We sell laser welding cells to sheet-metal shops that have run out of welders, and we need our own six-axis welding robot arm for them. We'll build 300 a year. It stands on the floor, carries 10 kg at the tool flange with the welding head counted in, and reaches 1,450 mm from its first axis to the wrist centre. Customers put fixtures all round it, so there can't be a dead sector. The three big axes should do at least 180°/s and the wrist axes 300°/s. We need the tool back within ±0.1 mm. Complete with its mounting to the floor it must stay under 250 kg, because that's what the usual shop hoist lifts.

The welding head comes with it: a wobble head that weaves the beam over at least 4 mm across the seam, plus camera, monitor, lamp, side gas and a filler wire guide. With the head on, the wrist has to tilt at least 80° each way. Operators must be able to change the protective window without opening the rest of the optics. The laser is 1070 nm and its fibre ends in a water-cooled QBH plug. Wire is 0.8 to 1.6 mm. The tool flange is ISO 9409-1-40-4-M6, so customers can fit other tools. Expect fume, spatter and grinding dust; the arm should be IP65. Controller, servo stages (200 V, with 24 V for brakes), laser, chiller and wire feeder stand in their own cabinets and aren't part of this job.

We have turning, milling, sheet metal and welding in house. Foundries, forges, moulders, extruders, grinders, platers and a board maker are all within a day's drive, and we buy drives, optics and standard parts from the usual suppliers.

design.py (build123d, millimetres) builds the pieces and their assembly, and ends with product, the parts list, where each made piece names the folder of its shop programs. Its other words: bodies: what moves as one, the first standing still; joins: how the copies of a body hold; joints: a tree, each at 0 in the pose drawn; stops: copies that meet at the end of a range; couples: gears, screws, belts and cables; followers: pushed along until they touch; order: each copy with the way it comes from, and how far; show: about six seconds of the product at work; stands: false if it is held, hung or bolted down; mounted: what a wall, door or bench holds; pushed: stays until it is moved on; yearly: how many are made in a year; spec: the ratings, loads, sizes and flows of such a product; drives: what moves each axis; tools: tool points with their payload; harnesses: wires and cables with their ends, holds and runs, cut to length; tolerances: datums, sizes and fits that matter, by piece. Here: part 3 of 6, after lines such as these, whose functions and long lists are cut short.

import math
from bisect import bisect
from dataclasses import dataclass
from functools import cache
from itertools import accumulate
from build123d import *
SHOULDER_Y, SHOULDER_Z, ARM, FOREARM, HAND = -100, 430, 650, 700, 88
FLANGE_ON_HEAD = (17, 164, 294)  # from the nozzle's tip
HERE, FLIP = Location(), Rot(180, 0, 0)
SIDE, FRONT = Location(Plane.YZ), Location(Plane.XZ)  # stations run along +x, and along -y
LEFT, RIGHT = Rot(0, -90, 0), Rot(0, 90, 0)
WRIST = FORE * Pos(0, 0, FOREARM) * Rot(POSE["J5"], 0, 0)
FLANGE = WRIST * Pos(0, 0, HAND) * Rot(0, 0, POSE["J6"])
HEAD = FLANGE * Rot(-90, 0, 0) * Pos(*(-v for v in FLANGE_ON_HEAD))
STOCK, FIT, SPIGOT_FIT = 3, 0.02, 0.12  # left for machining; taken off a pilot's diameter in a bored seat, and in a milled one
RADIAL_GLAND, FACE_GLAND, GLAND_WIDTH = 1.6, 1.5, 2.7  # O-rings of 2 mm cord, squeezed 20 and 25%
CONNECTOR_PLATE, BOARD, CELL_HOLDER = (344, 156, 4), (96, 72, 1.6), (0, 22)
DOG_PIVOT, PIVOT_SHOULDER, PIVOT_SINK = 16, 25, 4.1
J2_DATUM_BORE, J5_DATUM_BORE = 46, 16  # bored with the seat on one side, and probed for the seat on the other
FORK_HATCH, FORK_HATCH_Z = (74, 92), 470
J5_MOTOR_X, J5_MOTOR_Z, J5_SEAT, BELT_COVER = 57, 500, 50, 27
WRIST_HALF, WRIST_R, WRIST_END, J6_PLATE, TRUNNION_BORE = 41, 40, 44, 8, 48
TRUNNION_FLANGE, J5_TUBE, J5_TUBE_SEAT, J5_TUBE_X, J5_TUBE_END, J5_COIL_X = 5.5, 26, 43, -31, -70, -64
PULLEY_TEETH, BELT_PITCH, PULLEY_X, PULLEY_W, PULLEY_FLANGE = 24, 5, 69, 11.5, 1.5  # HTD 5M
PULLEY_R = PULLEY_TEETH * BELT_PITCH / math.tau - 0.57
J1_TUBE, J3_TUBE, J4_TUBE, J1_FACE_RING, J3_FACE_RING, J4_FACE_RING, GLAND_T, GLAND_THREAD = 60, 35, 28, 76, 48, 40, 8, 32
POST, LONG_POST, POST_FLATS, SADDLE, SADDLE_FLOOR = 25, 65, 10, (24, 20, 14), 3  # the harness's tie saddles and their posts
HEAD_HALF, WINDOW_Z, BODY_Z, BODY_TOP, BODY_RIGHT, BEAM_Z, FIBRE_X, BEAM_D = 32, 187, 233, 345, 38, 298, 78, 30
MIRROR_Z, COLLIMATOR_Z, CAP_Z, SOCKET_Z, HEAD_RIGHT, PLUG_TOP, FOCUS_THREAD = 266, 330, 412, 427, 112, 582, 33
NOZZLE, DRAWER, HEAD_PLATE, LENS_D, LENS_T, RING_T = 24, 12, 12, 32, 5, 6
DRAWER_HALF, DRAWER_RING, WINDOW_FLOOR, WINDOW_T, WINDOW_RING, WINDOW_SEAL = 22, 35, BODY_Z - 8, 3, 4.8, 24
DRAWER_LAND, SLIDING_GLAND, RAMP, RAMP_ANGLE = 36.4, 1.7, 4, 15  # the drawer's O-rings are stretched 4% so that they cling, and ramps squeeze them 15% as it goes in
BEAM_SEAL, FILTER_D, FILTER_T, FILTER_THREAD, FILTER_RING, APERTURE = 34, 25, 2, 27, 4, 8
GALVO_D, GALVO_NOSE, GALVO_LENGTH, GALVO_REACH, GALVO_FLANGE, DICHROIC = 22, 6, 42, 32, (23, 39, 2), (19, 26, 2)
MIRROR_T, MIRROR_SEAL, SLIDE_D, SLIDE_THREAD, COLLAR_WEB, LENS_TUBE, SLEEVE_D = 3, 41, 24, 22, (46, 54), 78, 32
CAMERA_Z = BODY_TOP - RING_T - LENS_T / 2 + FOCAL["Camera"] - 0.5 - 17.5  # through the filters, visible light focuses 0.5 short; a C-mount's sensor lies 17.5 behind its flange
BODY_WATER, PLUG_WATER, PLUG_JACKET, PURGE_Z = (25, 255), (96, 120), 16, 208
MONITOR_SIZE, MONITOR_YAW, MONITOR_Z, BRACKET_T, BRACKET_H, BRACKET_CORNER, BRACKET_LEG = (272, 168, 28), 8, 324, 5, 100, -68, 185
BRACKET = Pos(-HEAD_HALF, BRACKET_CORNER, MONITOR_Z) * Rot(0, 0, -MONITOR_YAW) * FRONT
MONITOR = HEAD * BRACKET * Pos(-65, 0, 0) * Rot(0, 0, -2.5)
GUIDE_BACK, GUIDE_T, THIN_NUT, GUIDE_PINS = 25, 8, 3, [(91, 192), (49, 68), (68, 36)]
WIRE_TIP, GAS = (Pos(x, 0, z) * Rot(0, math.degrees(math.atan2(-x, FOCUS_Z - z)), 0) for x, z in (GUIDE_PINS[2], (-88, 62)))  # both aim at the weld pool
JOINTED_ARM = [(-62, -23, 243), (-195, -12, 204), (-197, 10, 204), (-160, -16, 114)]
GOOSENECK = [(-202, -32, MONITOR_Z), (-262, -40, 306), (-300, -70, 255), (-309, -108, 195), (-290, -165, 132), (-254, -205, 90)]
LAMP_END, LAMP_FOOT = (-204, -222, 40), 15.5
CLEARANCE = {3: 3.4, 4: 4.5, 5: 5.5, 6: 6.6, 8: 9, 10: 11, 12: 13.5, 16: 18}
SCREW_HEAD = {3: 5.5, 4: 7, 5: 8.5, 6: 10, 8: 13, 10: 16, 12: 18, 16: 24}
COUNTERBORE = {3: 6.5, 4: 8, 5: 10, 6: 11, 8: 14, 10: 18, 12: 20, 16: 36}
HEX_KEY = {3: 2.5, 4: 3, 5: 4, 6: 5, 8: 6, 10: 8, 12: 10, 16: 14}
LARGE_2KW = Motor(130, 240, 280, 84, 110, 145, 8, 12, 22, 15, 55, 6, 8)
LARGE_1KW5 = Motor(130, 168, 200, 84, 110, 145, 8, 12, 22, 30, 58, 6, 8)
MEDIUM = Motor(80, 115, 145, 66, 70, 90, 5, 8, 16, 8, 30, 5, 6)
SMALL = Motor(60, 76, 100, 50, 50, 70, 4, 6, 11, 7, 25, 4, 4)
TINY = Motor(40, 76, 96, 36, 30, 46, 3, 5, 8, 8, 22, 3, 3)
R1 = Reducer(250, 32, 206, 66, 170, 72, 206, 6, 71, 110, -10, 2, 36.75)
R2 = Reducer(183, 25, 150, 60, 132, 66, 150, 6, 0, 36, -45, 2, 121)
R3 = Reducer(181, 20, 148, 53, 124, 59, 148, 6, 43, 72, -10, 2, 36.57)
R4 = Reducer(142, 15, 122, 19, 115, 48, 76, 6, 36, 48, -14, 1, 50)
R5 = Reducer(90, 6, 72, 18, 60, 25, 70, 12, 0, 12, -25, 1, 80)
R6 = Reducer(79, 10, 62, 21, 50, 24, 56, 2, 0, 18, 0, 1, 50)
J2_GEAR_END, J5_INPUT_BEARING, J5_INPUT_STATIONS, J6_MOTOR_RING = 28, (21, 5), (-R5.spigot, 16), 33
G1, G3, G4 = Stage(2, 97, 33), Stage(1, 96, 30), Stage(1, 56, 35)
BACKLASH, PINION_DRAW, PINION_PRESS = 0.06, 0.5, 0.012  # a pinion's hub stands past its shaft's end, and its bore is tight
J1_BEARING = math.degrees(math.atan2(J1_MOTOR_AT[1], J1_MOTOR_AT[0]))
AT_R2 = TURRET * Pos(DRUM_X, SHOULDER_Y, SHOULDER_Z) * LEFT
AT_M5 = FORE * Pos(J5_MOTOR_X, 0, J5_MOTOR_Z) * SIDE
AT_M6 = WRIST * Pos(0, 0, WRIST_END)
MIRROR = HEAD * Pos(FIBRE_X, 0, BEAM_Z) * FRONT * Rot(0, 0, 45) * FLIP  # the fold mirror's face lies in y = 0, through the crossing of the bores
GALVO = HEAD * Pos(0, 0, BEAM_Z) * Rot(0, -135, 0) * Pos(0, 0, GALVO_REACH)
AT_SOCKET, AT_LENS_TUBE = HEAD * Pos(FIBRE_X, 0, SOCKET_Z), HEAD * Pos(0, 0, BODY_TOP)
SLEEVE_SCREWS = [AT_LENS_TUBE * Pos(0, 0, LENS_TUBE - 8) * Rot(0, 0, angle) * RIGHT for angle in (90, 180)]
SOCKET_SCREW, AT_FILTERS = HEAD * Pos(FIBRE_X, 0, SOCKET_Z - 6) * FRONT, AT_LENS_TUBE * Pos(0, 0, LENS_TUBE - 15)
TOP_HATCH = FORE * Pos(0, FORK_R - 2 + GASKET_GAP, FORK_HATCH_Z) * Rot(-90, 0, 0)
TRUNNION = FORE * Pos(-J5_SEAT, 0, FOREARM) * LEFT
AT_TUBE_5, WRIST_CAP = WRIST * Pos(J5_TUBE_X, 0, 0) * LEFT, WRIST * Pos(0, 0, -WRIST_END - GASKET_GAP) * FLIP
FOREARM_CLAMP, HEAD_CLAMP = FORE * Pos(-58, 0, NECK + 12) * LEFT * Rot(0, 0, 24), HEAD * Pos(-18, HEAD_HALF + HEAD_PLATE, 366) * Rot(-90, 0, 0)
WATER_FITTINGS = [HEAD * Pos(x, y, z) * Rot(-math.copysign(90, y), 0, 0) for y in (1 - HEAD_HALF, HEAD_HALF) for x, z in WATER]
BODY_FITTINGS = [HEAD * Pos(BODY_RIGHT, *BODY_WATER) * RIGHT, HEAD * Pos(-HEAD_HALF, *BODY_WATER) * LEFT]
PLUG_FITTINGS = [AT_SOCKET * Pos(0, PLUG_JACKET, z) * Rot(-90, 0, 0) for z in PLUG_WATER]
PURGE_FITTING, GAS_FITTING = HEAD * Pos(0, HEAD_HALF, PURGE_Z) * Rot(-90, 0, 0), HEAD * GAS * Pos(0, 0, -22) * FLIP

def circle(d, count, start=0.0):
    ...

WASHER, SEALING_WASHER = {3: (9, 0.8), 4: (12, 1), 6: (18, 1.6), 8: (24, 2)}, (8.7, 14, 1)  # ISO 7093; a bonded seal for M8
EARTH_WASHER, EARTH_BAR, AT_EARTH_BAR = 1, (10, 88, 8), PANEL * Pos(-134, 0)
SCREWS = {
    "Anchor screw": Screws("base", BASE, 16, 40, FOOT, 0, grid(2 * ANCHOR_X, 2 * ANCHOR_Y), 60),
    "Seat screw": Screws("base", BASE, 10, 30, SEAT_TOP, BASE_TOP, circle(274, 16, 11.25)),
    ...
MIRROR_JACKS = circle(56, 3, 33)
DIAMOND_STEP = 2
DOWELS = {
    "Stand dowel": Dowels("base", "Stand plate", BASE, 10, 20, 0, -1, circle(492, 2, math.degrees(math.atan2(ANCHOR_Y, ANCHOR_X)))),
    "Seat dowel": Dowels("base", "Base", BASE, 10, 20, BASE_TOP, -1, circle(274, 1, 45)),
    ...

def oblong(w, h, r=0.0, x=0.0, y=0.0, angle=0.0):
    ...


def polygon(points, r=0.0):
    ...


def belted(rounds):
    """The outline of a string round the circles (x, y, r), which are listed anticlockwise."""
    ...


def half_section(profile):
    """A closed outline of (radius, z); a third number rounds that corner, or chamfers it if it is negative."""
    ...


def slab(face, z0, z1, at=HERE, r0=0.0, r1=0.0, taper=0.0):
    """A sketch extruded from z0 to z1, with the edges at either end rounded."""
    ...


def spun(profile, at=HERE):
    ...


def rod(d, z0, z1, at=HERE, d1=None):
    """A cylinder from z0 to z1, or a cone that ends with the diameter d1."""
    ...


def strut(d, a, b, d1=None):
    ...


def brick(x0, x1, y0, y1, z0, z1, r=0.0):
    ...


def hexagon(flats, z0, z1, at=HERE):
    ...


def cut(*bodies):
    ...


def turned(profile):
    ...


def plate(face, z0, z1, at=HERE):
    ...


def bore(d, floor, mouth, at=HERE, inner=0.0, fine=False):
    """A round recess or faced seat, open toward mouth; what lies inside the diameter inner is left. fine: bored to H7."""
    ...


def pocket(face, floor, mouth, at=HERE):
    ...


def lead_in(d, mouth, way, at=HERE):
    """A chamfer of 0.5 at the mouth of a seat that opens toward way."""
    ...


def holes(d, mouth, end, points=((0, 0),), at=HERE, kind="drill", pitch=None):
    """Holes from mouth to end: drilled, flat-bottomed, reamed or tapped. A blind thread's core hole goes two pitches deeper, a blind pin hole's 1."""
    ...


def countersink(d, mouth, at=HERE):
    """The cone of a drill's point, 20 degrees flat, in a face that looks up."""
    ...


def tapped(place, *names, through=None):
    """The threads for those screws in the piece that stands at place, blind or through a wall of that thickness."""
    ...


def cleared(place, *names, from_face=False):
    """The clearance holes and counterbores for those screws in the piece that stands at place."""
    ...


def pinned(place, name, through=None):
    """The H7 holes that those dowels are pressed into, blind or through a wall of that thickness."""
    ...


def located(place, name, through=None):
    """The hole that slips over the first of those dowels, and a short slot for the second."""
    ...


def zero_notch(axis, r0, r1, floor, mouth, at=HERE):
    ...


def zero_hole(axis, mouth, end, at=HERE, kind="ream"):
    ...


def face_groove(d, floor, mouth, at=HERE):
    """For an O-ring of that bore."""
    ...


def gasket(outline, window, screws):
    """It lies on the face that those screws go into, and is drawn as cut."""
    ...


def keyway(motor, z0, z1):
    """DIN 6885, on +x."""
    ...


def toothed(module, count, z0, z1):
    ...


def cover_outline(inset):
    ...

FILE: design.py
def make_fork_hatch():
    with BuildPart() as hatch:
        plate(oblong(*FORK_HATCH, 8), 0, 2)
        cleared(TOP_HATCH, "Fork hatch screw")
    return hatch.part


def make_side_gasket():
    return gasket(cover_outline(0), cover_outline(10), "Belt cover screw")


def make_hatch_gasket():
    return gasket(oblong(*FORK_HATCH, 8), oblong(FORK_HATCH[0] - 24, FORK_HATCH[1] - 24, 8), "Fork hatch screw")


def make_j5_motor_plate():
    with BuildPart() as mount:  # its slots tension the belt
        plate(oblong(76, 108, 10), 0, 4)
        holes(SMALL.spigot + 0.4, 4, 0, kind="through")
        for x, y in SCREWS["J5 plate screw"].points:
            pocket(oblong(4.5, 8, 2.25, x, y), 0, 4)
        tapped(AT_M5, "J5 motor screw", through=4)
    return mount.part


PULLEY_SCREW = Pos(0, 0, (PULLEY_W + PULLEY_FLANGE) / 2) * Rot(0, 0, 90) * RIGHT


def make_pulley():
    with BuildPart() as pulley:
        turned([(SMALL.shaft / 2, 0, -0.3), (PULLEY_R + 3, 0), (PULLEY_R + 3, PULLEY_FLANGE), (PULLEY_R, PULLEY_FLANGE), (PULLEY_R, PULLEY_W), (SMALL.shaft / 2, PULLEY_W, -0.3)])
        holes(4, PULLEY_R, 4, at=PULLEY_SCREW, kind="tap through")
        for k in range(PULLEY_TEETH):
            pocket(oblong(5, 3.2, 1.6, PULLEY_R + 0.3), PULLEY_FLANGE + 0.2, PULLEY_W, Rot(0, 0, 360 * k / PULLEY_TEETH))
        keyway(SMALL, 0, PULLEY_W)
    return pulley.part


def make_trunnion():
    shoulder, pilot, seat = WRIST_HALF - J5_SEAT, (TRUNNION_BORE - FIT) / 2, 35.01 / 2
    with BuildPart() as trunnion:  # k5 seat for a 6807 bearing
        turned([(14, shoulder - 7, -1), (seat, shoulder - 7, -0.5), (seat, shoulder), (19, shoulder), (19, -6), (pilot, -6, -0.5), (pilot, 0), (33.5, 0), (33.5, TRUNNION_FLANGE, -1), (14, TRUNNION_FLANGE, -2)])
        cleared(TRUNNION, "Trunnion screw")
        holes(3, TRUNNION_FLANGE, 0, circle(56, 2), kind="tap through")  # to jack it out
    return trunnion.part


# ---------------------------------------------------------------- wrist
@cache
def wrist_housing_skin():
    with BuildPart() as skin:
        add(spun([(0, -WRIST_HALF - 2), (42, -WRIST_HALF - 2, 5), (42, WRIST_HALF + 2, 5), (0, WRIST_HALF + 2)], SIDE))
        add(rod(2 * WRIST_R, -WRIST_END - 2, WRIST_END + 2))
    return skin.part


@cache
def wrist_housing_room():
    with BuildPart() as room:
        add(slab(oblong(44, 50, 4), -65, 65))
        add(slab(oblong(30, 30, 8, -12), -65, 18))
        add(brick(-27, 21, -33, 33, -22, 22, 14))
    return room.part


def make_wrist_housing():
    face = J5_SEAT + R5.flange - R5.output
    with BuildPart() as wrist:
        add(wrist_housing_skin())
        cut(wrist_housing_room())
        for way in (-1, 1):
            bore(90, way * WRIST_HALF, way * (WRIST_HALF + STOCK), SIDE)
            bore(88, way * WRIST_END, way * (WRIST_END + 2))
        bore(R5.body_d + 2, face + 6, WRIST_HALF, SIDE)
        bore(R5.output_d, face, face + 6, SIDE, fine=True)
        lead_in(R5.output_d, face + 6, 1, SIDE)
        bore(J5_DATUM_BORE, 20, face, SIDE, fine=True)
        bore(47 + FIT, J5_TUBE_X, -WRIST_HALF, SIDE, fine=True)  # the 6807 floats in it, 1 off the cable tube: the reducer's bearing alone locates the wrist
        lead_in(47, -WRIST_HALF, -1, SIDE)
        bore(J5_TUBE_SEAT, -20, J5_TUBE_X, SIDE, fine=True)
        zero_hole("J5", -WRIST_HALF, 5 - WRIST_HALF, SIDE, "ream blind")
        zero_notch("J6", WRIST_R - 5, WRIST_R + 5, WRIST_END - 3, WRIST_END)
        bore(61, WRIST_END - 3, WRIST_END, fine=True)
        cleared(WRIST, "J5 output screw", from_face=True)
        tapped(WRIST, "J6 case screw", "Wrist cap screw")
    return wrist.part


def make_j6_motor_plate():
    pilot = 30.5 - FIT / 2
    with BuildPart() as mount:  # it is seated on the wrist with anaerobic flange sealant
        turned([(TINY.spigot / 2, 0, -0.3), (28, 0), (28, -2), (pilot, -2, -0.4), (pilot, 0), (R6.flange_d / 2, 0), (R6.flange_d / 2, J6_PLATE), (R6.spigot_d / 2, J6_PLATE, -0.3), (R6.spigot_d / 2, 5.8), (TINY.spigot / 2, 5.8)])
        holes(CLEARANCE[4], 0, J6_PLATE, SCREWS["J6 case screw"].points, kind="through")
        tapped(AT_M6, "J6 motor screw, thread sealant", through=5.8)
        face_groove(J6_MOTOR_RING, FACE_GLAND, 0)
    return mount.part


def make_wrist_cap():
    with BuildPart() as cap:
        turned([(30, 0), (39.5, 0), (39.5, 3, -0.5), (32.5, 3), (32.5, 40, 6), (0, 40), (0, 36), (30, 36, 3)])
        cleared(WRIST_CAP, "Wrist cap screw", from_face=True)
    return cap.part


def make_wrist_gasket():
    return gasket(Face(Wire.make_circle(39.5)), Face(Wire.make_circle(31.5)), "Wrist cap screw")


J5_TIE = Rot(0, 0, 90) * Pos(J5_TUBE / 2, 0, J5_TUBE_X - J5_COIL_X) * RIGHT


def make_j5_cable_tube():
    r, seat, length = J5_TUBE / 2, J5_TUBE_SEAT / 2 + 0.025, J5_TUBE_X - J5_TUBE_END
    with BuildPart() as tube:  # pressed into the wrist, it leads the wires of J6 through the trunnion; they are tied on its tongue, and coil round it like a clock's spring
        turned([(r - 2, -4, 2), (seat, -4, -0.5), (seat, 0), (23, 0), (23, 2, -0.3), (r, 2), (r, length, 0.6), (r - 2, length, 0.6)])
        pocket(oblong(44, 22, 6, 0, -9), length - 14, length)
        pocket(oblong(2.5, 6, 1.25, 4.5), -4, 0, J5_TIE)
    return tube.part


def make_tool_flange():
    with BuildPart() as flange:  # ISO 9409-1-40-4-M6
        turned([(6, -12), (R6.output_d / 2, -12), (R6.output_d / 2, -14, -0.3), (29.5, -14, -0.5), (29.5, -6, -0.5), (25, -6), (25, 0, -0.5), (12.5, 0, -0.5), (12.5, -6), (6, -6)])
        cleared(FLANGE, "Tool flange screw")
        tapped(FLANGE, "Adapter screw", through=12)
        holes(6, 0, -12, [(20, 0)], kind="ream")
        zero_notch("J6", 26, 34, -9, -6)
    return flange.part


# ---------------------------------------------------------------- gears
def centre_gear(stage, reducer, width, screws):
    """A wheel on a reducer's input, with a recess for its screws' heads and a pilot over the input's rim."""
    s, face, tip = SCREWS[screws], reducer.input_end, stage.module * (stage.wheel / 2 + 1)
    recess, inner, pilot = max(tip - 8 * stage.module, math.hypot(*s.points[0]) + s.size + 0.5), reducer.hollow / 2, reducer.input_d / 2
    with BuildPart() as gear:
        turned([(inner, s.head), (recess, s.head), (recess, face - width), (tip, face - width), (tip, face + 1.5), (pilot, face + 1.5, -0.4), (pilot, face), (inner, face)])
        cleared(s.frame, screws)
        toothed(stage.module, stage.wheel, face - width, face + 1.5)
    return gear.part


def make_j1_gear():
    return centre_gear(G1, R1, 14, "J1 gear screw, thread lock")


def make_j3_gear():
    return centre_gear(G3, R3, 17, "J3 gear screw, thread lock")


def make_j4_gear():
    return centre_gear(G4, R4, 10, "J4 gear screw, thread lock")


def pinion(stage, motor, overhang=0):
    """Keyed and shrunk onto its motor's shaft: it slides on at 140 C, so no force passes the motor's bearings, and an end screw draws it against the shoulder."""
    r, tip, hub = (motor.shaft - PINION_PRESS) / 2, stage.module * (stage.pinion / 2 + 1), motor.reach + PINION_DRAW
    with BuildPart() as gear:
        turned([(r, motor.shoulder, -0.5), (tip, motor.shoulder), (tip, hub + overhang), *([(r + 7, hub + overhang), (r + 7, hub)] if overhang else []), (r, hub)])
        keyway(motor, motor.shoulder, hub)
        toothed(stage.module, stage.pinion, motor.shoulder, hub + overhang)
    return gear.part


def make_j1_pinion():
    return pinion(G1, LARGE_1KW5, 12.5)


def make_j3_pinion():
    return pinion(G3, MEDIUM)


def make_j4_pinion():
    return pinion(G4, SMALL)


# ---------------------------------------------------------------- welding head
ADAPTER = FLANGE_ON_HEAD[1] - HEAD_HALF - HEAD_PLATE
LENS_THREAD, MIRROR_ROOM = LENS_D + 1, 44
BEAM, FIBRE = Pos(0, 0, BEAM_Z), Pos(FIBRE_X, 0, 0)


def make_flange_adapter():
    pilot = 12.5 - FIT / 2
    with BuildPart() as adapter:  # ISO 9409-1-40-4-M6
        turned([(6, -5), (pilot, -5, -0.5), (pilot, 0), (29, 0, -0.5), (29, ADAPTER - 22), (37, ADAPTER - 14), (37, ADAPTER, -0.5), (26, ADAPTER, -0.5), (26, 11), (6, 11)])
        cleared(FLANGE, "Adapter screw", from_face=True)
        pocket(oblong(7.5, 6 + 2 * FIT, 6, 20), 8.5, 0)  # the pilot centres it, the dowel only clocks it
        tapped(FLANGE, "Head plate screw")
        pinned(FLANGE, "Adapter dowel")
    return adapter.part


def make_head_plate():
    with BuildPart() as mount:
        add(brick(-HEAD_HALF, 52, HEAD_HALF, HEAD_HALF + HEAD_PLATE, BODY_Z + 4, BODY_TOP + 33))
        holes(8, 0, -HEAD_PLATE, at=HEAD.inverse() * HEAD_CLAMP, kind="tap through")
        cleared(HEAD, "Head plate screw", "Head body screw")
        tapped(HEAD, "Head earth stud", through=HEAD_PLATE)
        located(HEAD, "Adapter dowel")
        located(HEAD, "Head dowel")
        bore(40, -HEAD_HALF - HEAD_PLATE, -HEAD_HALF, FRONT * Pos(FLANGE_ON_HEAD[0], FLANGE_ON_HEAD[2]))
        bore(67, HEAD_HALF + 5, HEAD_HALF, HEAD.inverse() * MIRROR)  # clears the mirror holder
    return mount.part


def lens_seat(mouth, way, at=HERE):
    bore(LENS_D, mouth + way * (RING_T + LENS_T), mouth, at)
    holes(LENS_THREAD, mouth, mouth + way * (RING_T + 2), at=at, kind="tap", pitch=1)


def port(fitting, depth):
    """A drilling for water or gas, with the thread for its fitting."""
    holes(4.2, 0, -depth, at=HEAD.inverse() * fitting, kind="through")
    holes(5, 0, -6, at=HEAD.inverse() * fitting, kind="tap")


def drawer_ramp(z, way):
    """Leads an O-ring of the drawer onto the face at z, which looks up or, if way is negative, down."""
    pocket(oblong(2 * DRAWER_HALF, 22, 5.5, 0, -1), 0, way * STOCK, Pos(0, RAMP - HEAD_HALF, z) * Rot(way * RAMP_ANGLE, 0, 0))


BEAM_SEALS = [FIBRE * BEAM * FRONT * Pos(0, 0, HEAD_HALF), BEAM * Pos(BODY_RIGHT, 0, 0) * LEFT, FIBRE * Pos(0, 0, COLLIMATOR_Z), FIBRE * Pos(0, 0, CAP_Z) * FLIP]  # the joints of the beam's way


def make_head_body():
    with BuildPart() as body:
        add(brick(-HEAD_HALF, BODY_RIGHT, -HEAD_HALF, HEAD_HALF, BODY_Z, BODY_TOP))
        bore(BEAM_D, BEAM_Z - 4, BODY_TOP)
        bore(BEAM_D - 2, -4, BODY_RIGHT, BEAM * SIDE)
        bore(BEAM_D, BODY_Z + 26, BODY_Z)
        holes(19, BODY_Z + 26, BEAM_Z - 3, kind="through")
        pocket(oblong(GALVO_FLANGE[0] + 2, GALVO_FLANGE[1] + 1, 13), 0, 28, HEAD.inverse() * GALVO)
        bore(GALVO_D, -GALVO_NOSE - 2, 0, HEAD.inverse() * GALVO, fine=True)
        lead_in(GALVO_D, 0, 1, HEAD.inverse() * GALVO)
        holes(GALVO_D - 1, -GALVO_NOSE, -GALVO_REACH - 16, at=HEAD.inverse() * GALVO, kind="flat")
        drawer_ramp(BODY_Z, -1)
        lens_seat(BODY_Z, 1)
        lens_seat(BODY_TOP, -1)
        tapped(HEAD, "Head body screw", "Mirror block screw", "Galvanometer screw", "Window block screw", "Monitor bracket screw")
        holes(6, -HEAD_HALF, 9 - HEAD_HALF, [JOINTED_ARM[0][1:]], SIDE, "tap")
        for fitting in BODY_FITTINGS:
            port(fitting, (HEAD_HALF + BODY_RIGHT) / 2)  # cools the focus lens and the window under it
        pinned(HEAD, "Head dowel")
        pinned(HEAD, "Mirror block dowel")
    return body.part


def make_mirror_holder():
    land, groove = (MIRROR_ROOM - SPIGOT_FIT) / 2, HEAD_HALF - 5
    with BuildPart() as holder:  # the mirror's whole back lies on its seat; a dowel clocks it, and three jack screws against three that pull tilt it by half a degree
        turned([(0, -18), (21.5, -18, -0.5), (21.5, groove - 3), (land, groove - 2), (land, groove), (MIRROR_SEAL / 2, groove), (MIRROR_SEAL / 2, groove + GLAND_WIDTH), (land, groove + GLAND_WIDTH),
                (land, HEAD_HALF), (32, HEAD_HALF), (32, HEAD_HALF + 4, -0.5), (0, HEAD_HALF + 4)])
        pocket(oblong(66, 54, 8.5, 0, -6), -MIRROR_T, 22, FRONT)
        holes(4, HEAD_HALF + 4, HEAD_HALF, MIRROR_JACKS, kind="tap through")
        holes(3 + FIT, HEAD_HALF + 4, HEAD_HALF, DOWELS["Mirror holder dowel"].points, kind="ream")
        cleared(MIRROR, "Mirror holder screw")
    return holder.part


def make_mirror_block():
    with BuildPart() as block:
        add(brick(BODY_RIGHT, HEAD_RIGHT, -HEAD_HALF, HEAD_HALF, MIRROR_Z, COLLIMATOR_Z))
        bore(MIRROR_ROOM, -20, HEAD_HALF, HEAD.inverse() * MIRROR)
        lead_in(MIRROR_ROOM, HEAD_HALF, 1, HEAD.inverse() * MIRROR)
        bore(BEAM_D, 19, HEAD_HALF, FIBRE * BEAM * FRONT)  # to inspect the mirror
        for seal in BEAM_SEALS[:3]:
            face_groove(BEAM_SEAL, -FACE_GLAND, 0, seal)
        pinned(HEAD, "Mirror holder dowel")
        located(HEAD, "Mirror block dowel")
        located(HEAD, "Guide block dowel")
        bore(BEAM_D, BEAM_Z + 14, COLLIMATOR_Z, FIBRE)
        bore(BEAM_D, FIBRE_X - 14, BODY_RIGHT, BEAM * SIDE)
        for mouth in (BODY_RIGHT, HEAD_RIGHT):
            holes(CLEARANCE[4], mouth, (BODY_RIGHT + HEAD_RIGHT) / 2, SCREWS["Mirror block screw"].points, SIDE, "through")
        holes(COUNTERBORE[4], HEAD_RIGHT, SCREWS["Mirror block screw"].head, SCREWS["Mirror block screw"].points, SIDE, "flat")
        tapped(HEAD, "Mirror cover screw", "Mirror holder screw", "Collimator screw", "Guide block screw")
    return block.part


def make_mirror_cover():
    with BuildPart() as cover:
        plate(oblong(60, 56, 2), HEAD_HALF, HEAD_HALF + 3)
        cleared(HEAD * FIBRE * BEAM * FRONT, "Mirror cover screw")
    return cover.part


def make_collimator_block():
    with BuildPart() as block:
        add(brick(2 * FIBRE_X - HEAD_RIGHT, HEAD_RIGHT, -HEAD_HALF, HEAD_HALF, COLLIMATOR_Z, CAP_Z))
        for end in (COLLIMATOR_Z, CAP_Z):
            bore(BEAM_D, (COLLIMATOR_Z + CAP_Z) / 2, end, FIBRE)
        lens_seat(CAP_Z, -1, FIBRE)
        pocket(oblong(52, 26, 3.5, FIBRE_X, 371), HEAD_HALF - 1, HEAD_HALF, FRONT)
        for fitting in WATER_FITTINGS:
            port(fitting, HEAD_HALF)
        for way in (-1, 1):
            pocket(oblong(32, 12, 3.5, FIBRE_X + way * 34, 395), HEAD_HALF - 9, HEAD_HALF, FRONT)
            pocket(oblong(22, 18, 3.5, FIBRE_X + way * 34, 357), HEAD_HALF - 9, HEAD_HALF, FRONT)
        pinned(HEAD, "Collimator cap dowel")
        cleared(HEAD, "Collimator screw", from_face=True)
        tapped(HEAD, "Collimator cap screw", "Driver box screw")
    return block.part


def make_collimator_cap():
    with BuildPart() as cap:
        add(brick(2 * FIBRE_X - HEAD_RIGHT, HEAD_RIGHT, -HEAD_HALF, HEAD_HALF, CAP_Z, SOCKET_Z))
        holes(30, SOCKET_Z, CAP_Z, at=FIBRE, kind="tap through", pitch=1)
        cleared(HEAD, "Collimator cap screw")
        located(HEAD, "Collimator cap dowel")
        face_groove(BEAM_SEAL, -FACE_GLAND, 0, BEAM_SEALS[3])
        holes(4, HEAD_HALF, 14, at=HEAD.inverse() * SOCKET_SCREW, kind="tap through")  # a set screw locks the fibre socket
    return cap.part


def make_fibre_socket():
    r = FOCUS_THREAD / 2
    with BuildPart() as socket:  # M30 x 1 below, M33 x 1 for the focus collar and its locking ring
        turned([(10, -10), (15, -10, -0.7), (15, -2), (14.2, -2), (14.2, 0), (28, 0, -0.5), (28, 15.5, -0.5), (r - 0.8, 15.5), (r - 0.8, 18), (r, 18), (r, 39, -0.7),
                (SLIDE_D / 2, 39, -0.5), (SLIDE_D / 2, -1), (10, -1)])
        tapped(AT_SOCKET, "Slide key screw", through=17)
    return socket.part


def make_fibre_slide():
    r, stub, under, over, screw = (SLIDE_D - 0.03) / 2, SLIDE_THREAD / 2, COLLAR_WEB[0] - FIT, COLLAR_WEB[1] + FIT, SCREWS["Slide key screw"]
    with BuildPart() as slide:  # the collar turns between its flange and the fibre's receiver; the screw in its slot keeps it from turning, and locks it
        turned([(8, 2), (r, 2, -0.5), (r, under - 2.5), (15, under - 2.5), (15, under), (r, under), (r, over), (stub - 0.8, over), (stub - 0.8, over + 2), (stub, over + 2), (stub, over + 8, -0.7), (8, over + 8)])
        pocket(oblong(screw.size + 0.1, 10, 3, *screw.points[0]), screw.head - screw.length, r, FRONT)
    return slide.part


def make_locking_ring():
    with BuildPart() as ring:  # M33 x 1, jammed up against the focus collar
        turned([(FOCUS_THREAD / 2, 17), (30, 17, -0.5), (30, 32, -0.5), (FOCUS_THREAD / 2, 32)])
    return ring.part


def make_focus_collar():
    r = SLIDE_D / 2 + 0.25
    with BuildPart() as collar:  # it lifts the fibre's slide: one turn shifts the focus by 11
        turned([(r, 32), (31, 32, -0.5), (31, COLLAR_WEB[1], -4), (r, COLLAR_WEB[1])])
        bore(FOCUS_THREAD - 1, COLLAR_WEB[0], 32)
        holes(FOCUS_THREAD, 32, 42, kind="tap", pitch=1)
        holes(3, 31, 25, [(0, 40)], FRONT, "flat")  # for a tommy bar
    return collar.part


def threaded_ring(height):
    with BuildPart() as ring:  # M33 x 1; the drawer's O-ring slides over the cone in its face
        turned([(12.5, 0), (LENS_THREAD / 2, 0, -0.7), (LENS_THREAD / 2, height, -0.7), (14.4, height), (12.5, height - 0.5)])
        holes(1.6, height, height - 2.5, circle(28.4, 2))
    return ring.part


def make_lens_ring():
    return threaded_ring(RING_T)


def make_window_ring():
    return threaded_ring(WINDOW_RING)


def make_lens_tube():
    with BuildPart() as tube:  # M33 x 1 below
        turned([(14, -6), (LENS_THREAD / 2, -6, -0.7), (LENS_THREAD / 2, -2), (15.7, -2), (15.7, 0), (21, 0, -0.5), (21, LENS_TUBE, -1), (SLEEVE_D / 2, LENS_TUBE, -0.5), (SLEEVE_D / 2, LENS_TUBE - 19), (14, LENS_TUBE - 19)])
        for place in SLEEVE_SCREWS:
            holes(4, 21, 15, at=AT_LENS_TUBE.inverse() * place, kind="tap through")
    return tube.part

def make_camera_sleeve():
    top, r = CAMERA_Z - BODY_TOP, SLEEVE_D / 2 - FIT
    with BuildPart() as sleeve:  # C-mount 1-32 UN; it slides 3 each way to focus, turns to set the view upright, and two set screws lock it
        turned([(10, LENS_TUBE - 15), (r, LENS_TUBE - 15, -0.5), (r, LENS_TUBE + 3), (19.5, LENS_TUBE + 3, -0.5), (19.5, top, -1), (12, top), (12, top + 2), (12.7, top + 2), (12.7, top + 5, -0.6), (10, top + 5)])
        bore(FILTER_D + 0.2, FILTER_RING + 2 * FILTER_T, 0, AT_LENS_TUBE.inverse() * AT_FILTERS)
        holes(FILTER_THREAD, 0, FILTER_RING + 1.5, at=AT_LENS_TUBE.inverse() * AT_FILTERS, kind="tap", pitch=1)
    return sleeve.part


def make_aperture_ring():
    with BuildPart() as ring:  # M27 x 1; it clamps the camera's filters, and stops the light down
        turned([(APERTURE / 2, 0), (FILTER_THREAD / 2, 0, -0.7), (FILTER_THREAD / 2, FILTER_RING, -0.7), (APERTURE / 2, FILTER_RING)])
        holes(2, FILTER_RING, FILTER_RING - 2.5, circle(18, 2))
    return ring.part


def make_window_block():
    with BuildPart() as block:
        add(brick(-HEAD_HALF, HEAD_HALF, -HEAD_HALF, HEAD_HALF, WINDOW_Z, BODY_Z))
        pocket(oblong(2 * DRAWER_HALF + 0.4, 66, 6, 0, DRAWER_HALF - 32.5), BODY_Z - DRAWER, BODY_Z)
        drawer_ramp(BODY_Z - DRAWER, 1)
        holes(WINDOW_SEAL - 2, WINDOW_Z, BODY_Z - DRAWER, kind="through")
        countersink(WINDOW_SEAL + 1, BODY_Z - DRAWER)
        holes(28, WINDOW_Z, WINDOW_Z + 12, kind="tap", pitch=1)
        port(PURGE_FITTING, 22)  # gas sweeps the window and leaves by the nozzle, against the fume
        cleared(HEAD, "Window block screw", from_face=True)
        tapped(HEAD, "Drawer screw")
        pocket(oblong(80, 16, 5.5, 0, WINDOW_Z - 1), HEAD_HALF - 0.6, HEAD_HALF, FRONT)
    return block.part


def make_window_drawer():
    bottom, top = BODY_Z - DRAWER + 0.1, BODY_Z - 0.1
    right = [(HEAD_HALF, -HEAD_HALF - 5, 1), (HEAD_HALF, -HEAD_HALF), (DRAWER_HALF - 6, -HEAD_HALF, 4.5), (DRAWER_HALF, -12), (DRAWER_HALF, DRAWER_HALF, 7)]
    with BuildPart() as drawer:  # a threaded ring clamps the window on an O-ring, and one in each face seals the drawer
        plate(half_section(right + [(-x, *rest) for x, *rest in right[::-1]]), bottom, top)
        bore(LENS_D, WINDOW_FLOOR, top)
        bore(WINDOW_SEAL + 4, WINDOW_FLOOR - FACE_GLAND, WINDOW_FLOOR)
        bore(WINDOW_SEAL - 2, bottom - 0.5, WINDOW_FLOOR - FACE_GLAND)
        holes(LENS_THREAD, top, WINDOW_FLOOR + 2, kind="tap", pitch=1)
        bore(DRAWER_LAND + 5.1, BODY_Z - SLIDING_GLAND, top, inner=DRAWER_LAND)
        bore(DRAWER_LAND + 5.1, BODY_Z - DRAWER + SLIDING_GLAND, bottom, inner=DRAWER_LAND)
        cleared(HEAD, "Drawer screw")
    return drawer.part


def make_nozzle_tube():
    with BuildPart() as tube:  # M28 x 1 above
        turned([(5, NOZZLE), (9, NOZZLE), (16, 55), (18.5, 55), *[(r, z + dz) for z in (61, 108, 115) for r, dz in ((18.5, 0), (17.5, 0), (17.5, 3), (18.5, 3))], (18.5, 166), (17.5, 166), (17.5, 169), (19, 169),
                (19, WINDOW_Z), (13.2, WINDOW_Z), (13.2, WINDOW_Z + 2), (14, WINDOW_Z + 2), (14, WINDOW_Z + 10, -0.7), (11, WINDOW_Z + 10), (11, 70), (5, 70)])
        holes(12, NOZZLE, NOZZLE + 10, kind="tap", pitch=1)
    return tube.part


def make_nozzle():
    with BuildPart() as nozzle:  # M12 x 1
        turned([(4, 0), (6.5, 0, -0.5), (8.5, NOZZLE), (5.2, NOZZLE), (5.2, NOZZLE + 2), (6, NOZZLE + 2), (6, NOZZLE + 8, -0.7), (4, NOZZLE + 8)])
    return nozzle.part


def make_guide_block():
    with BuildPart() as block:
        add(brick(72, 110, -18, GUIDE_BACK, 180, MIRROR_Z))
        for mouth in (-GUIDE_BACK, 18):
            pocket(oblong(44, 54, 6, 70, BODY_Z + 27), 0, mouth, FRONT)
        cleared(HEAD, "Guide block screw", from_face=True)
        pocket(oblong(56, 45, 6, 91, 194.5), 15, 18, FRONT)
        holes(3, 15, 10, [(90, 185)], FRONT)
        pinned(HEAD, "Guide block dowel")
        tapped(HEAD, "Guide bar screw", "Liner clip screw")
    return block.part


def link_outline(a, b, width):
    return belted([(*a, width / 2), (*b, width / 2)])


def make_guide_bar():
    (x0, z0), (x1, z1) = GUIDE_PINS[:2]
    with BuildPart() as bar:
        plate((link_outline(*GUIDE_PINS[:2], 18) + Pos(x1 + 7, z1) * Face(Wire.make_circle(18))).face(), -GUIDE_BACK - GUIDE_T, -GUIDE_BACK)
        pocket(oblong(17, 8, 4, x1 + 16, z1 + 3, -70), -GUIDE_BACK - GUIDE_T, -GUIDE_BACK)
        cleared(HEAD * FRONT, "Guide bar screw")
        tapped(HEAD * FRONT, "Guide link screw", through=GUIDE_T)
        holes(5, -GUIDE_BACK, -GUIDE_BACK - GUIDE_T, [(x0 + (x1 - x0) * k / 6, z0 + (z1 - z0) * k / 6) for k in range(2, 6)], kind="through")
    return bar.part


def make_guide_link():
    with BuildPart() as link:
        plate(link_outline(*GUIDE_PINS[1:], 20), -GUIDE_BACK, GUIDE_T - GUIDE_BACK)
        cleared(HEAD * FRONT, "Guide link screw")
        holes(6.2, GUIDE_T - GUIDE_BACK, -GUIDE_BACK, GUIDE_PINS[2:], kind="through")
        holes(3, GUIDE_T - GUIDE_BACK, -GUIDE_BACK, [[a + (b - a) * k for a, b in zip(*GUIDE_PINS[1:])] for k in (0.35, 0.65)], kind="through")
    return link.part


TIP_HOLDER, TIP_SHANK = HEAD * WIRE_TIP * FRONT, (-GUIDE_BACK - 9, -9)
TIP_NUTS = [TIP_HOLDER * Pos(0, 0, z) for z in (GUIDE_T - GUIDE_BACK, -GUIDE_BACK - THIN_NUT)]


def make_tip_holder():
    tip, runout = TIP_SHANK
    with BuildPart() as holder:  # two nuts on its M6 shank clamp the link, and set the wire across the seam by 4 each way
        turned([(0, tip), (3, tip, -0.7), (3, runout), (2.3, runout), (2.3, runout + 2), (7, runout + 2, -0.5), (7, 9, -0.5), (0, 9)])
        holes(6.1, 7, -7, at=FRONT, kind="through")
        holes(4, 9, 2, kind="tap through")
    return holder.part


def make_wire_tip():
    with BuildPart() as tip:  # M6 for the liner's fitting, which holds the liner bore to bore against it
        turned([(1, -28), (3, -28, -0.7), (3, 36), (1.8, 50), (1, 50)])
    return tip.part


def make_gas_clamp():
    with BuildPart() as clamp:
        add(brick(-11, 23, -12, 10, -14, 8))
        holes(12.1, 8, -14, kind="through")
        holes(6, -14, -3, [(15, 0)], kind="tap")
        holes(4, 12, 5, [(0, -3)], FRONT, "tap through")
    return clamp.part


def make_gas_nozzle():
    with BuildPart() as nozzle:
        turned([(2.1, -22), (6, -22, -0.5), (6, 36), (4.5, 68), (3.5, 68), (3.5, 4), (2.1, 4)])
        holes(5, -22, -16, kind="tap")
    return nozzle.part


BRACKET_BACK, BRACKET_R, BRACKET_NOTCH = 22, 6, (42, 12)


def make_monitor_bracket():
    def on_leg(x, z):
        return tuple((BRACKET * Pos(x, 0, z)).position)[:2]

    inside = on_leg(-BRACKET_T / math.tan(math.radians(90 - MONITOR_YAW) / 2), -BRACKET_T)
    with BuildPart() as bracket:
        plate(half_section([(-HEAD_HALF, BRACKET_BACK), (-HEAD_HALF - BRACKET_T, BRACKET_BACK), (*inside, BRACKET_R), on_leg(-BRACKET_LEG, -BRACKET_T), on_leg(-BRACKET_LEG, 0),
                            (*on_leg(0, 0), BRACKET_R + BRACKET_T)]), MONITOR_Z - BRACKET_H / 2, MONITOR_Z + BRACKET_H / 2)
        cleared(HEAD, "Monitor bracket screw", "Monitor screw")
        cut(brick(-HEAD_HALF - BRACKET_T, -HEAD_HALF, BRACKET_BACK - BRACKET_NOTCH[0], BRACKET_BACK, BODY_Z, MONITOR_Z - BRACKET_H / 2 + BRACKET_NOTCH[1]))  # clears the galvanometer
        tapped(HEAD, "Lamp screw", through=BRACKET_T)
    return bracket.part


# ---------------------------------------------------------------- bought pieces
def solid(*bodies, less=()):
    with BuildPart() as part:
        for body in bodies:
            add(body)
        for body in less:
            cut(body)
    return part.part


def ring(inner, outer, z0, z1, at=HERE):
    return spun([(inner / 2, z0), (outer / 2, z0), (outer / 2, z1), (inner / 2, z1)], at)


@cache
def make_cap_screw(size, length):
    return solid(spun([(0, -length), (size / 2, -length, -min(0.12 * size, 0.6)), (size / 2, 0), (SCREW_HEAD[size] / 2, 0), (SCREW_HEAD[size] / 2, size, -0.1 * size), (0, size)]),
                 less=[hexagon(HEX_KEY[size], 0.45 * size, size)])


@cache
def make_set_screw(length):
    return solid(spun([(0, -length), (2, -length, -0.48), (2, 0), (0, 0)]), less=[hexagon(2, -1.95, 0)])


def motor_sockets(motor):
    """The middle of each socket's mouth, and the way its plug comes out."""
    if motor.side > 100:
        return [((x, -motor.side / 2 - 19, 66 - motor.body), (0, 0, -1)) for x in (24, -24)]
    return [((x, -motor.cap / 2 - 3, 11 - motor.length), (0, -1, 0)) for x in (8, -8)]


def motor_brake_at(motor):
    return -0.94 * motor.body, -0.76 * motor.body


@cache
def make_motor(motor):
    half, corner, relief = motor.side / 2, 0.12 * motor.side, motor.circle / 2 * math.sqrt(0.5) - 0.5 * COUNTERBORE[motor.screw]
    square = half_section([(x, y, -corner if motor is not TINY else -2) for x, y in ((-half, -half), (half, -half), (half, half), (-half, half))])
    spigot = 6 if motor.side > 100 else 5 if motor.side > 70 else 2.5
    with BuildPart() as case:
        plate(square, -motor.body, 0)
        cut(*[brick(relief, half + 1, relief, half + 1, -motor.body, -motor.flange).moved(Rot(0, 0, a)) for a in range(0, 360, 90)])
        cut(slab(oblong(motor.side + 2, motor.side + 2), -0.74 * motor.body, 1 - 0.74 * motor.body) - slab(oblong(motor.side - 2, motor.side - 2), -motor.body, 0))
        add(rod(motor.spigot - FIT, 0, spigot))
        if motor is LARGE_2KW:
            add(slab(oblong(54, 76, 2, 5, -95), half - 1, half + 0.8, SIDE))  # rating plate
        if motor.side > 100:
            cut(ring(motor.side + 4, 2 * motor.side, -motor.body, 22 - motor.body))  # round end shield
        if motor.side > 70:
            cut(ring(motor.spigot - 2 * RADIAL_GLAND, motor.spigot + 1, 1.2, 3.9))
        for (x, y, z), out in motor_sockets(motor) * (motor is not TINY):
            add([rod(26, z, z + 58, Pos(x, y)), brick(x - 14, x + 14, y, -half + 2, z + 28, z + 56)] if out[2] else brick(x - 6, x + 6, y, y + 2.9, z - 5, -motor.body + 1))
        cut(rod(0.5 * motor.side + 1, -0.7 * motor.body, -0.14 * motor.body), rod(0.76 * motor.side, *motor_brake_at(motor)), rod(motor.shaft + 4.1, -motor.body, spigot))
        holes(CLEARANCE[motor.screw], 0, -motor.flange, circle(motor.circle, 4, 45))
    return case.part


@cache
def make_brake(motor):
    return solid(ring(motor.shaft + 4.4, 0.76 * motor.side, *motor_brake_at(motor)))


@cache
def make_encoder(motor):
    r = motor.cap / 2
    collar = [(r, -motor.body - 8), (r + 12, -motor.body - 8, 3), (r + 12, -motor.body)] if motor.side > 100 else [(r, -motor.body)]
    with BuildPart() as encoder:
        turned([(0, -motor.length), (r, -motor.length, r / 8), *collar, (r - 3, -motor.body), (r - 3, 8 - motor.length), (0, 8 - motor.length)])
        if motor is LARGE_2KW:
            add(ring(2 * r - 2, 2 * r + 1.2, 7 - motor.length, 25 - motor.length) & brick(0, motor.cap, -20, 20, -motor.length, 0))  # rating plate
            add(brick(-13, 13, -r - 16, 2.5 - r, 7 - motor.length, 29 - motor.length, 2))  # cover of its lead
            cut(ring(2 * r + 22, 2 * r + 26, -motor.body - 3, -motor.body - 2))
    return encoder.part


def key(motor, z0, z1):
    return brick(0, motor.shaft / 2 + 0.4 * motor.key, -motor.key / 2, motor.key / 2, z0, z1)


@cache
def make_rotor(motor):
    with BuildPart() as rotor:
        add([rod(motor.shaft + 4, -motor.body - 4, motor.shoulder), rod(motor.shaft, 0, motor.reach), rod(0.5 * motor.side, 0.3 - 0.7 * motor.body, -0.3 - 0.14 * motor.body)])
        add([rod(0.7 * motor.cap, -motor.body - 5, -motor.body - 3), key(motor, motor.shoulder + 2, motor.reach - 1)])
        if motor.end_screw:
            holes(motor.end_screw, motor.reach, motor.reach - 17)
    return rotor.part


def bearing_width(r):
    return round(0.09 * r.output_d)


def bearing_stations(r):
    return [2, r.body - 3 - bearing_width(r)][:r.bearings]


@cache
def make_main_bearing(r):
    return solid(ring(r.output_d - bearing_width(r), r.output_d + bearing_width(r), 0, bearing_width(r)))


def make_reducer_case(r, screws):
    s, w = SCREWS[screws], bearing_width(r)
    with BuildPart() as case:
        add([rod(r.flange_d, 0, r.flange), rod(r.body_d, 1, r.body), rod(r.spigot_d - FIT * (r in (R1, R2, R3)), -r.spigot, 1)])
        cut(rod(r.output_d + 0.6, {R4: 1, R5: J5_INPUT_BEARING[1] - r.spigot}.get(r, -r.spigot), r.body), rod(r.input_d + 0.1, -r.spigot, 2))
        cut(*[rod(r.output_d + w, z, z + w) for z in bearing_stations(r)])
        if r is R5:
            cut(rod(J5_INPUT_BEARING[0], -r.spigot, 0))
        elif r is R6:
            face_groove(r.spigot_d, FACE_GLAND, 0)
        else:
            cut(ring(r.spigot_d - 2 * RADIAL_GLAND, r.spigot_d + 1, -4.35, -1.65))
        for angle in (-26, 26) * (r is R1):  # its two drain plugs
            plug = Rot(0, 0, 90 + J1_BEARING + angle) * Pos(r.flange_d / 2, 0, 22) * RIGHT
            add(rod(13, -1, 3, plug) - hexagon(5, 0, 3, plug))
        holes(CLEARANCE[s.size], 0, r.flange, s.points)
        if s.sink:
            holes(COUNTERBORE[s.size], s.sink, s.head, s.points)
    return case.part


def generator_d(r):
    return max(r.input_d + 6, 0.55 * r.output_d)


def make_reducer_output(r, place, screws, dowel=None):
    w = bearing_width(r)
    with BuildPart() as output:
        add(ring(r.hollow, r.output_d, -3 if r.bearings == 2 else 1.3, r.output))
        cut(rod(r.input_d + 0.1, -3, 2), rod(generator_d(r) + 0.1, 1, r.generator_end + 0.3))
        cut(*[ring(r.output_d - w - 0.1, r.output_d + 1, z - 0.05, z + w + 0.05) for z in bearing_stations(r)])
        if r is R5:
            cut(rod(J5_INPUT_BEARING[0], 1, J5_INPUT_STATIONS[1] + J5_INPUT_BEARING[1]))
        if r is R6:
            cut(rod(11, 1, r.generator_end + 5))
        tapped(place, screws)
        if dowel:
            p = DOWELS[dowel]
            holes(p.d + DIAMOND_STEP + FIT, p.face, p.face - p.length / 2 - 0.2, p.points)
    return output.part


def make_reducer_input(r, screws):
    with BuildPart() as shaft:
        add([ring(r.hollow, r.input_d, r.input_end, 4), ring(r.hollow, generator_d(r), 1.3, r.generator_end)])
        tapped(SCREWS[screws].frame, screws)
    return shaft.part


def make_j2_input_gear():
    r, floor = R2.input_d / 2, SCREWS["J2 gear draw bolt, thread lock"].face + 0.5
    with BuildPart() as gear:  # drawn against the motor shaft's shoulder; a cone of 20 degrees leads its ground shank into the seal
        turned([(0, R2.input_end), (r, R2.input_end, -0.5), (r, -5.5), (r - 2, 0), (12, 0), (12, J2_GEAR_END, -1), (0, J2_GEAR_END)])
        cut(rod(LARGE_2KW.shaft, R2.input_end, floor))
        keyway(LARGE_2KW, R2.input_end, floor)
        cleared(AT_R2, "J2 gear draw bolt, thread lock")
    return gear.part


def make_j5_input_shaft():
    shoulder = -R5.spigot - 1
    return solid(rod(SMALL.shaft, R5.input_end, 0), rod(R5.input_d, shoulder, J5_INPUT_STATIONS[1] + 4.5), rod(generator_d(R5), -6, R5.generator_end), key(SMALL, R5.input_end + 1, shoulder - 1))


def make_j6_wave_generator():
    with BuildPart() as generator:  # held against the motor shaft's shoulder by an end screw
        add([ring(TINY.shaft, R6.input_d, 0, 4), ring(TINY.shaft, generator_d(R6), 1.3, R6.generator_end)])
        keyway(TINY, 0, R6.generator_end)
    return generator.part


O_RINGS = {"J1 tube": J1_TUBE, "J3 tube": J3_TUBE, "J4 tube": J4_TUBE, "J1 face": J1_FACE_RING, "J3 face": J3_FACE_RING, "J4 face": J4_FACE_RING, "J4 motor": SMALL.spigot + 3, "J6": R6.spigot_d, "J6 motor": J6_MOTOR_RING,
           "Mirror holder": MIRROR_SEAL, "Window": WINDOW_SEAL, "Drawer": DRAWER_RING, "Beam": BEAM_SEAL, **{name: seat - 2 * RADIAL_GLAND for name, seat in (
               ("J1", R1.spigot_d), ("J2", R2.spigot_d), ("J3", R3.spigot_d), ("J4", R4.spigot_d), ("Large spigot", LARGE_1KW5.spigot), ("Small spigot", MEDIUM.spigot), ("Galvanometer", GALVO_D))}}  # their bores


@cache
def make_o_ring(name):
    with BuildPart() as o_ring:
        Torus(O_RINGS[name] / 2 + 1, 1)
    return o_ring.part


def make_lip_seal(shaft, outer, width):
    r = shaft / 2  # its rubber case is 0.3 over the bore, and is drawn as fitted
    return solid(spun([(r + 1, width), (outer / 2, width), (outer / 2, 0), (outer / 2 - 2, 0), (outer / 2 - 2, width - 2), (r + 2.5, width - 2), (r + 2, 1), (r - 0.2, 1), (r - 0.2, 2)]))


def make_washer(size):
    return solid(ring(CLEARANCE[size] - 0.2, WASHER[size][0], 0, WASHER[size][1]))


def make_belt():
    span = FOREARM - J5_MOTOR_Z
    return solid(slab(belted([(0, y, PULLEY_R + 1.8) for y in (0, span)]), 0.5, 9.5), less=[slab(belted([(0, y, PULLEY_R) for y in (0, span)]), 0, 12)])


@cache
def make_tie_post(length):
    return solid(rod(6, -8, 0), hexagon(POST_FLATS, 0, length), less=[rod(6, length - 12, length)])


@cache
def make_tie_saddle():
    length, width, height = SADDLE
    with BuildPart() as saddle:  # the tie passes through a closed tunnel over the screw's head
        add(slab(oblong(length, width, 3), 0, height, r1=1))
        cut(slab(oblong(8, 2, 0, 0, height - 3.5), -width, width, FRONT))
        cleared(SCREWS["Base saddle screw"].frame, "Base saddle screw")
    return saddle.part


@cache
def make_dowel(d, length):
    return solid(spun([(0, 0), (d / 2, 0, -d / 10), (d / 2, length, -d / 10), (0, length)]))


def make_diamond_pin(d, length):
    head, shank, shoulder = d + DIAMOND_STEP, d / 2 + 0.006, length / 2
    with BuildPart() as pin:  # its shoulder and the floor of the reducer's hole shut it in
        turned([(0, 0), (head / 2, 0, -d / 10), (head / 2, shoulder), (shank, shoulder), (shank, length, -d / 10), (0, length)])
        cut(*(rod(head + 1, 0, shoulder) - slab(polygon([(0.45 * head, 0), (0, 0.7 * head), (-0.45 * head, 0), (0, -0.7 * head)]), 0, shoulder)).solids())
    return pin.part


def make_dog_pivot():
    r, head = DOG_PIVOT / 2 - 0.03, PIVOT_SHOULDER  # its shoulder stands in a bore of the base, and leaves the dog 0.9 of end play
    return solid(spun([(0, -18), (6, -18, -0.6), (6, 0), (r, 0), (r, head), (12, head), (12, head + 11, -1), (0, head + 11)]), less=[hexagon(8, head + 5, head + 11)])


def make_earth_bar():
    with BuildPart() as bar:
        plate(oblong(*EARTH_BAR[:2]), 0, EARTH_BAR[2])
        add([rod(5.5, 0, EARTH_BAR[0] / 2 + 4, Pos(0, 7 * k, EARTH_BAR[2] / 2) * LEFT) for k in range(-4, 5)])
        cleared(AT_EARTH_BAR, "Earth bar screw")
    return bar.part


@cache
def make_board_spacer():
    return solid(hexagon(5.5, 0, 10), rod(3, -CONNECTOR_PLATE[2], 0), less=[rod(3, 3, 10)])


@cache
def make_grease_plug():
    return solid(rod(14, 0, 3), rod(10, -8, 0), less=[hexagon(5, -2, 3)])


@cache
def make_socket():
    return solid(slab(oblong(43, 113, 5), 0, 4), slab(oblong(43, 93, 5), 2, 28), slab(oblong(34, 83, 3), -12, 2),
                 less=[slab(oblong(35, 84, 3), 18, 28), *[rod(CLEARANCE[4], 0, 4, Pos(x, y)) for x, y in SCREWS["Power socket screw"].points]])


@cache
def make_fitting():
    return solid(rod(5, -4, 0), hexagon(10, 0, 5), rod(10, 5, 18), less=[rod(2.5, -4, 18), rod(6, 7, 18)])


def make_buffer(screws, w, h):
    s = SCREWS[screws]
    with BuildPart() as buffer:
        add(slab(oblong(w, h, 3, *(sum(v) / len(v) for v in zip(*s.points))), s.face, s.sink, r1=2))
        cleared(s.frame, screws)
    return buffer.part


@cache
def make_cable_gland():
    return solid(rod(GLAND_THREAD, -8, 0), hexagon(36, 0, 5), spun([(0, 5), (17, 5), (17, 20, 5), (0, 20)]), less=[rod(26, -8, 12), rod(7.6, 12, 20)])


def make_cable_clip(d):
    r = d / 2 + 1.2
    return solid(rod(2 * r, -4, 4, Pos(0, 0, r + 0.1) * RIGHT), brick(-4, 4, 0.5, 13, 0, 1.5), less=[rod(d, -4, 4, Pos(0, 0, r + 0.1) * RIGHT), rod(CLEARANCE[3], 0, 2, Pos(*SCREWS["Cable clip screw"].points[0]))])


def make_liner_coupling():
    half = [(5, 4), (6.5, 6), (6.5, 13), (4.5, 13), (4.5, 15), (6.5, 15), (6.5, 17), (2, 17)]
    return solid(spun([*half, *[(r, -z) for r, z in half[::-1]]]))


def make_liner_fitting():
    return solid(hexagon(10, -31, -22), rod(9, -43, -31), less=[rod(6, -28, -22), rod(4, -43, -28)])


DRESS_D, DRESS_HEIGHT = 31, 42


@cache
def make_sleeve_clamp():
    return solid(rod(8, -10, 0), hexagon(15, 0, DRESS_HEIGHT - DRESS_D / 2 - 2), ring(DRESS_D, DRESS_D + 10, -10, 10, Pos(0, 0, DRESS_HEIGHT) * RIGHT))


@cache
def make_lens():
    return solid(rod(LENS_D - 0.1, 0, LENS_T))  # its curvature is left off


def make_galvanometer():
    with BuildPart() as galvanometer:
        plate(oblong(*GALVO_FLANGE[:2], 12), 0, GALVO_FLANGE[2])
        add([rod(GALVO_D - 2 * FIT, -GALVO_NOSE, GALVO_LENGTH), rod(7, DICHROIC[1] / 2 - 2 - GALVO_REACH, 0)])
        cut(ring(O_RINGS["Galvanometer"], GALVO_D, -4.35, -1.65), make_dichroic_mirror())
        cleared(GALVO, "Galvanometer screw")
    return galvanometer.part


@cache
def make_dichroic_mirror():
    width, length, t = DICHROIC
    return brick(0, t, -width / 2, width / 2, -GALVO_REACH - length / 2, length / 2 - GALVO_REACH)  # its coated face lies on the shaft's axis


@cache
def make_thin_nut():
    return solid(hexagon(10, 0, THIN_NUT), less=[rod(6, 0, THIN_NUT)])


DRIVER_SOCKETS, CAMERA_SOCKETS = [(x, -39, 428) for x in (8, 32)], [(x, 0, CAMERA_Z + 56) for x in (-11, 13)]


def make_driver_box():
    with BuildPart() as box:
        add([brick(-4, BODY_RIGHT + 6, -54, -24, 350, 416, 2), brick(BODY_RIGHT, BODY_RIGHT + 6, -30, -9, 350, 378)])
        add([rod(18, 414, z, Pos(x, y)) for x, y, z in DRIVER_SOCKETS])
        cleared(HEAD, "Driver box screw")
    return box.part


def make_camera():
    return solid(slab(oblong(52, 46, 5), 0, 43, r1=2), *[rod(12, 40, z - CAMERA_Z, Pos(x, y)) for x, y, z in CAMERA_SOCKETS], less=[rod(25.4, 0, 8)])


def make_fibre_plug():
    seat, top = COLLAR_WEB[1] + FIT, PLUG_TOP - SOCKET_Z
    return solid(spun([(0, seat - 2.5), (5, seat - 2.5), (5, seat + 10), (SLIDE_THREAD / 2, seat + 10), (SLIDE_THREAD / 2, seat), (19, seat), (19, 66, -2), (14, 66), (14, 84, -2), (11, 84), (11, top, -3), (0, top)]),
                 brick(-7, 7, 0, PLUG_JACKET, PLUG_WATER[0] - 8, PLUG_WATER[1] + 8),
                 less=[*[rod(5, -8, 0, AT_SOCKET.inverse() * fitting) for fitting in PLUG_FITTINGS], ring(14, 18, PLUG_WATER[0] - 3, PLUG_WATER[1] + 3)])


def make_monitor():
    w, h, t = MONITOR_SIZE
    with BuildPart() as monitor:
        add(slab(oblong(w, h, 6), 0, t, r0=4, r1=2))
        cut(slab(oblong(w - 40, h - 36, 0, 0, 3), t, t - 4, taper=35))
        add([rod(6, t - 1, t + 1, Pos(-72 + 19.5 * k, 12 - h / 2)) for k in range(7)])
        cut(slab(oblong(9, 5, 2.5, 67, 10 - h / 2), t, t - 1))  # remote control's window
        tapped(MONITOR, "Monitor screw")
    return monitor.part


def make_lamp():
    way = (Vector(LAMP_END) - Vector(GOOSENECK[-1])).normalized()
    neck = Edge.make_spline([Vector(p) for p in GOOSENECK], [Vector(-1, 0, 0), way], scale=False)
    with BuildPart() as lamp:
        add(slab(oblong(20, 36, 3, -170), -BRACKET_T - LAMP_FOOT, -BRACKET_T, BRACKET))
        add(Solid.sweep(Face(Wire.make_circle(5, Plane(GOOSENECK[0], z_dir=(-1, 0, 0)))), Wire([neck])))
        add(spun([(0, -4), (8, -4), (18, 12, 12), (18, 44), (16.5, 45), (19, 48), *[(r, z + dz) for z in (53, 58, 63) for r, dz in ((19, -1), (18, 0), (19, 1))],
                  (19, 72, -2), (14, 72), (14, 68), (0, 68)], Location(Plane(GOOSENECK[-1], z_dir=way))))
        cleared(HEAD, "Lamp screw")
    return lamp.part


def make_jointed_arm():
    root, knee, shin, end = JOINTED_ARM
    return solid(strut(14, root, knee), strut(14, shin, end), rod(24, -20, 20, Pos(knee[0], 0, knee[2]) * FRONT), less=make_ball_heads())
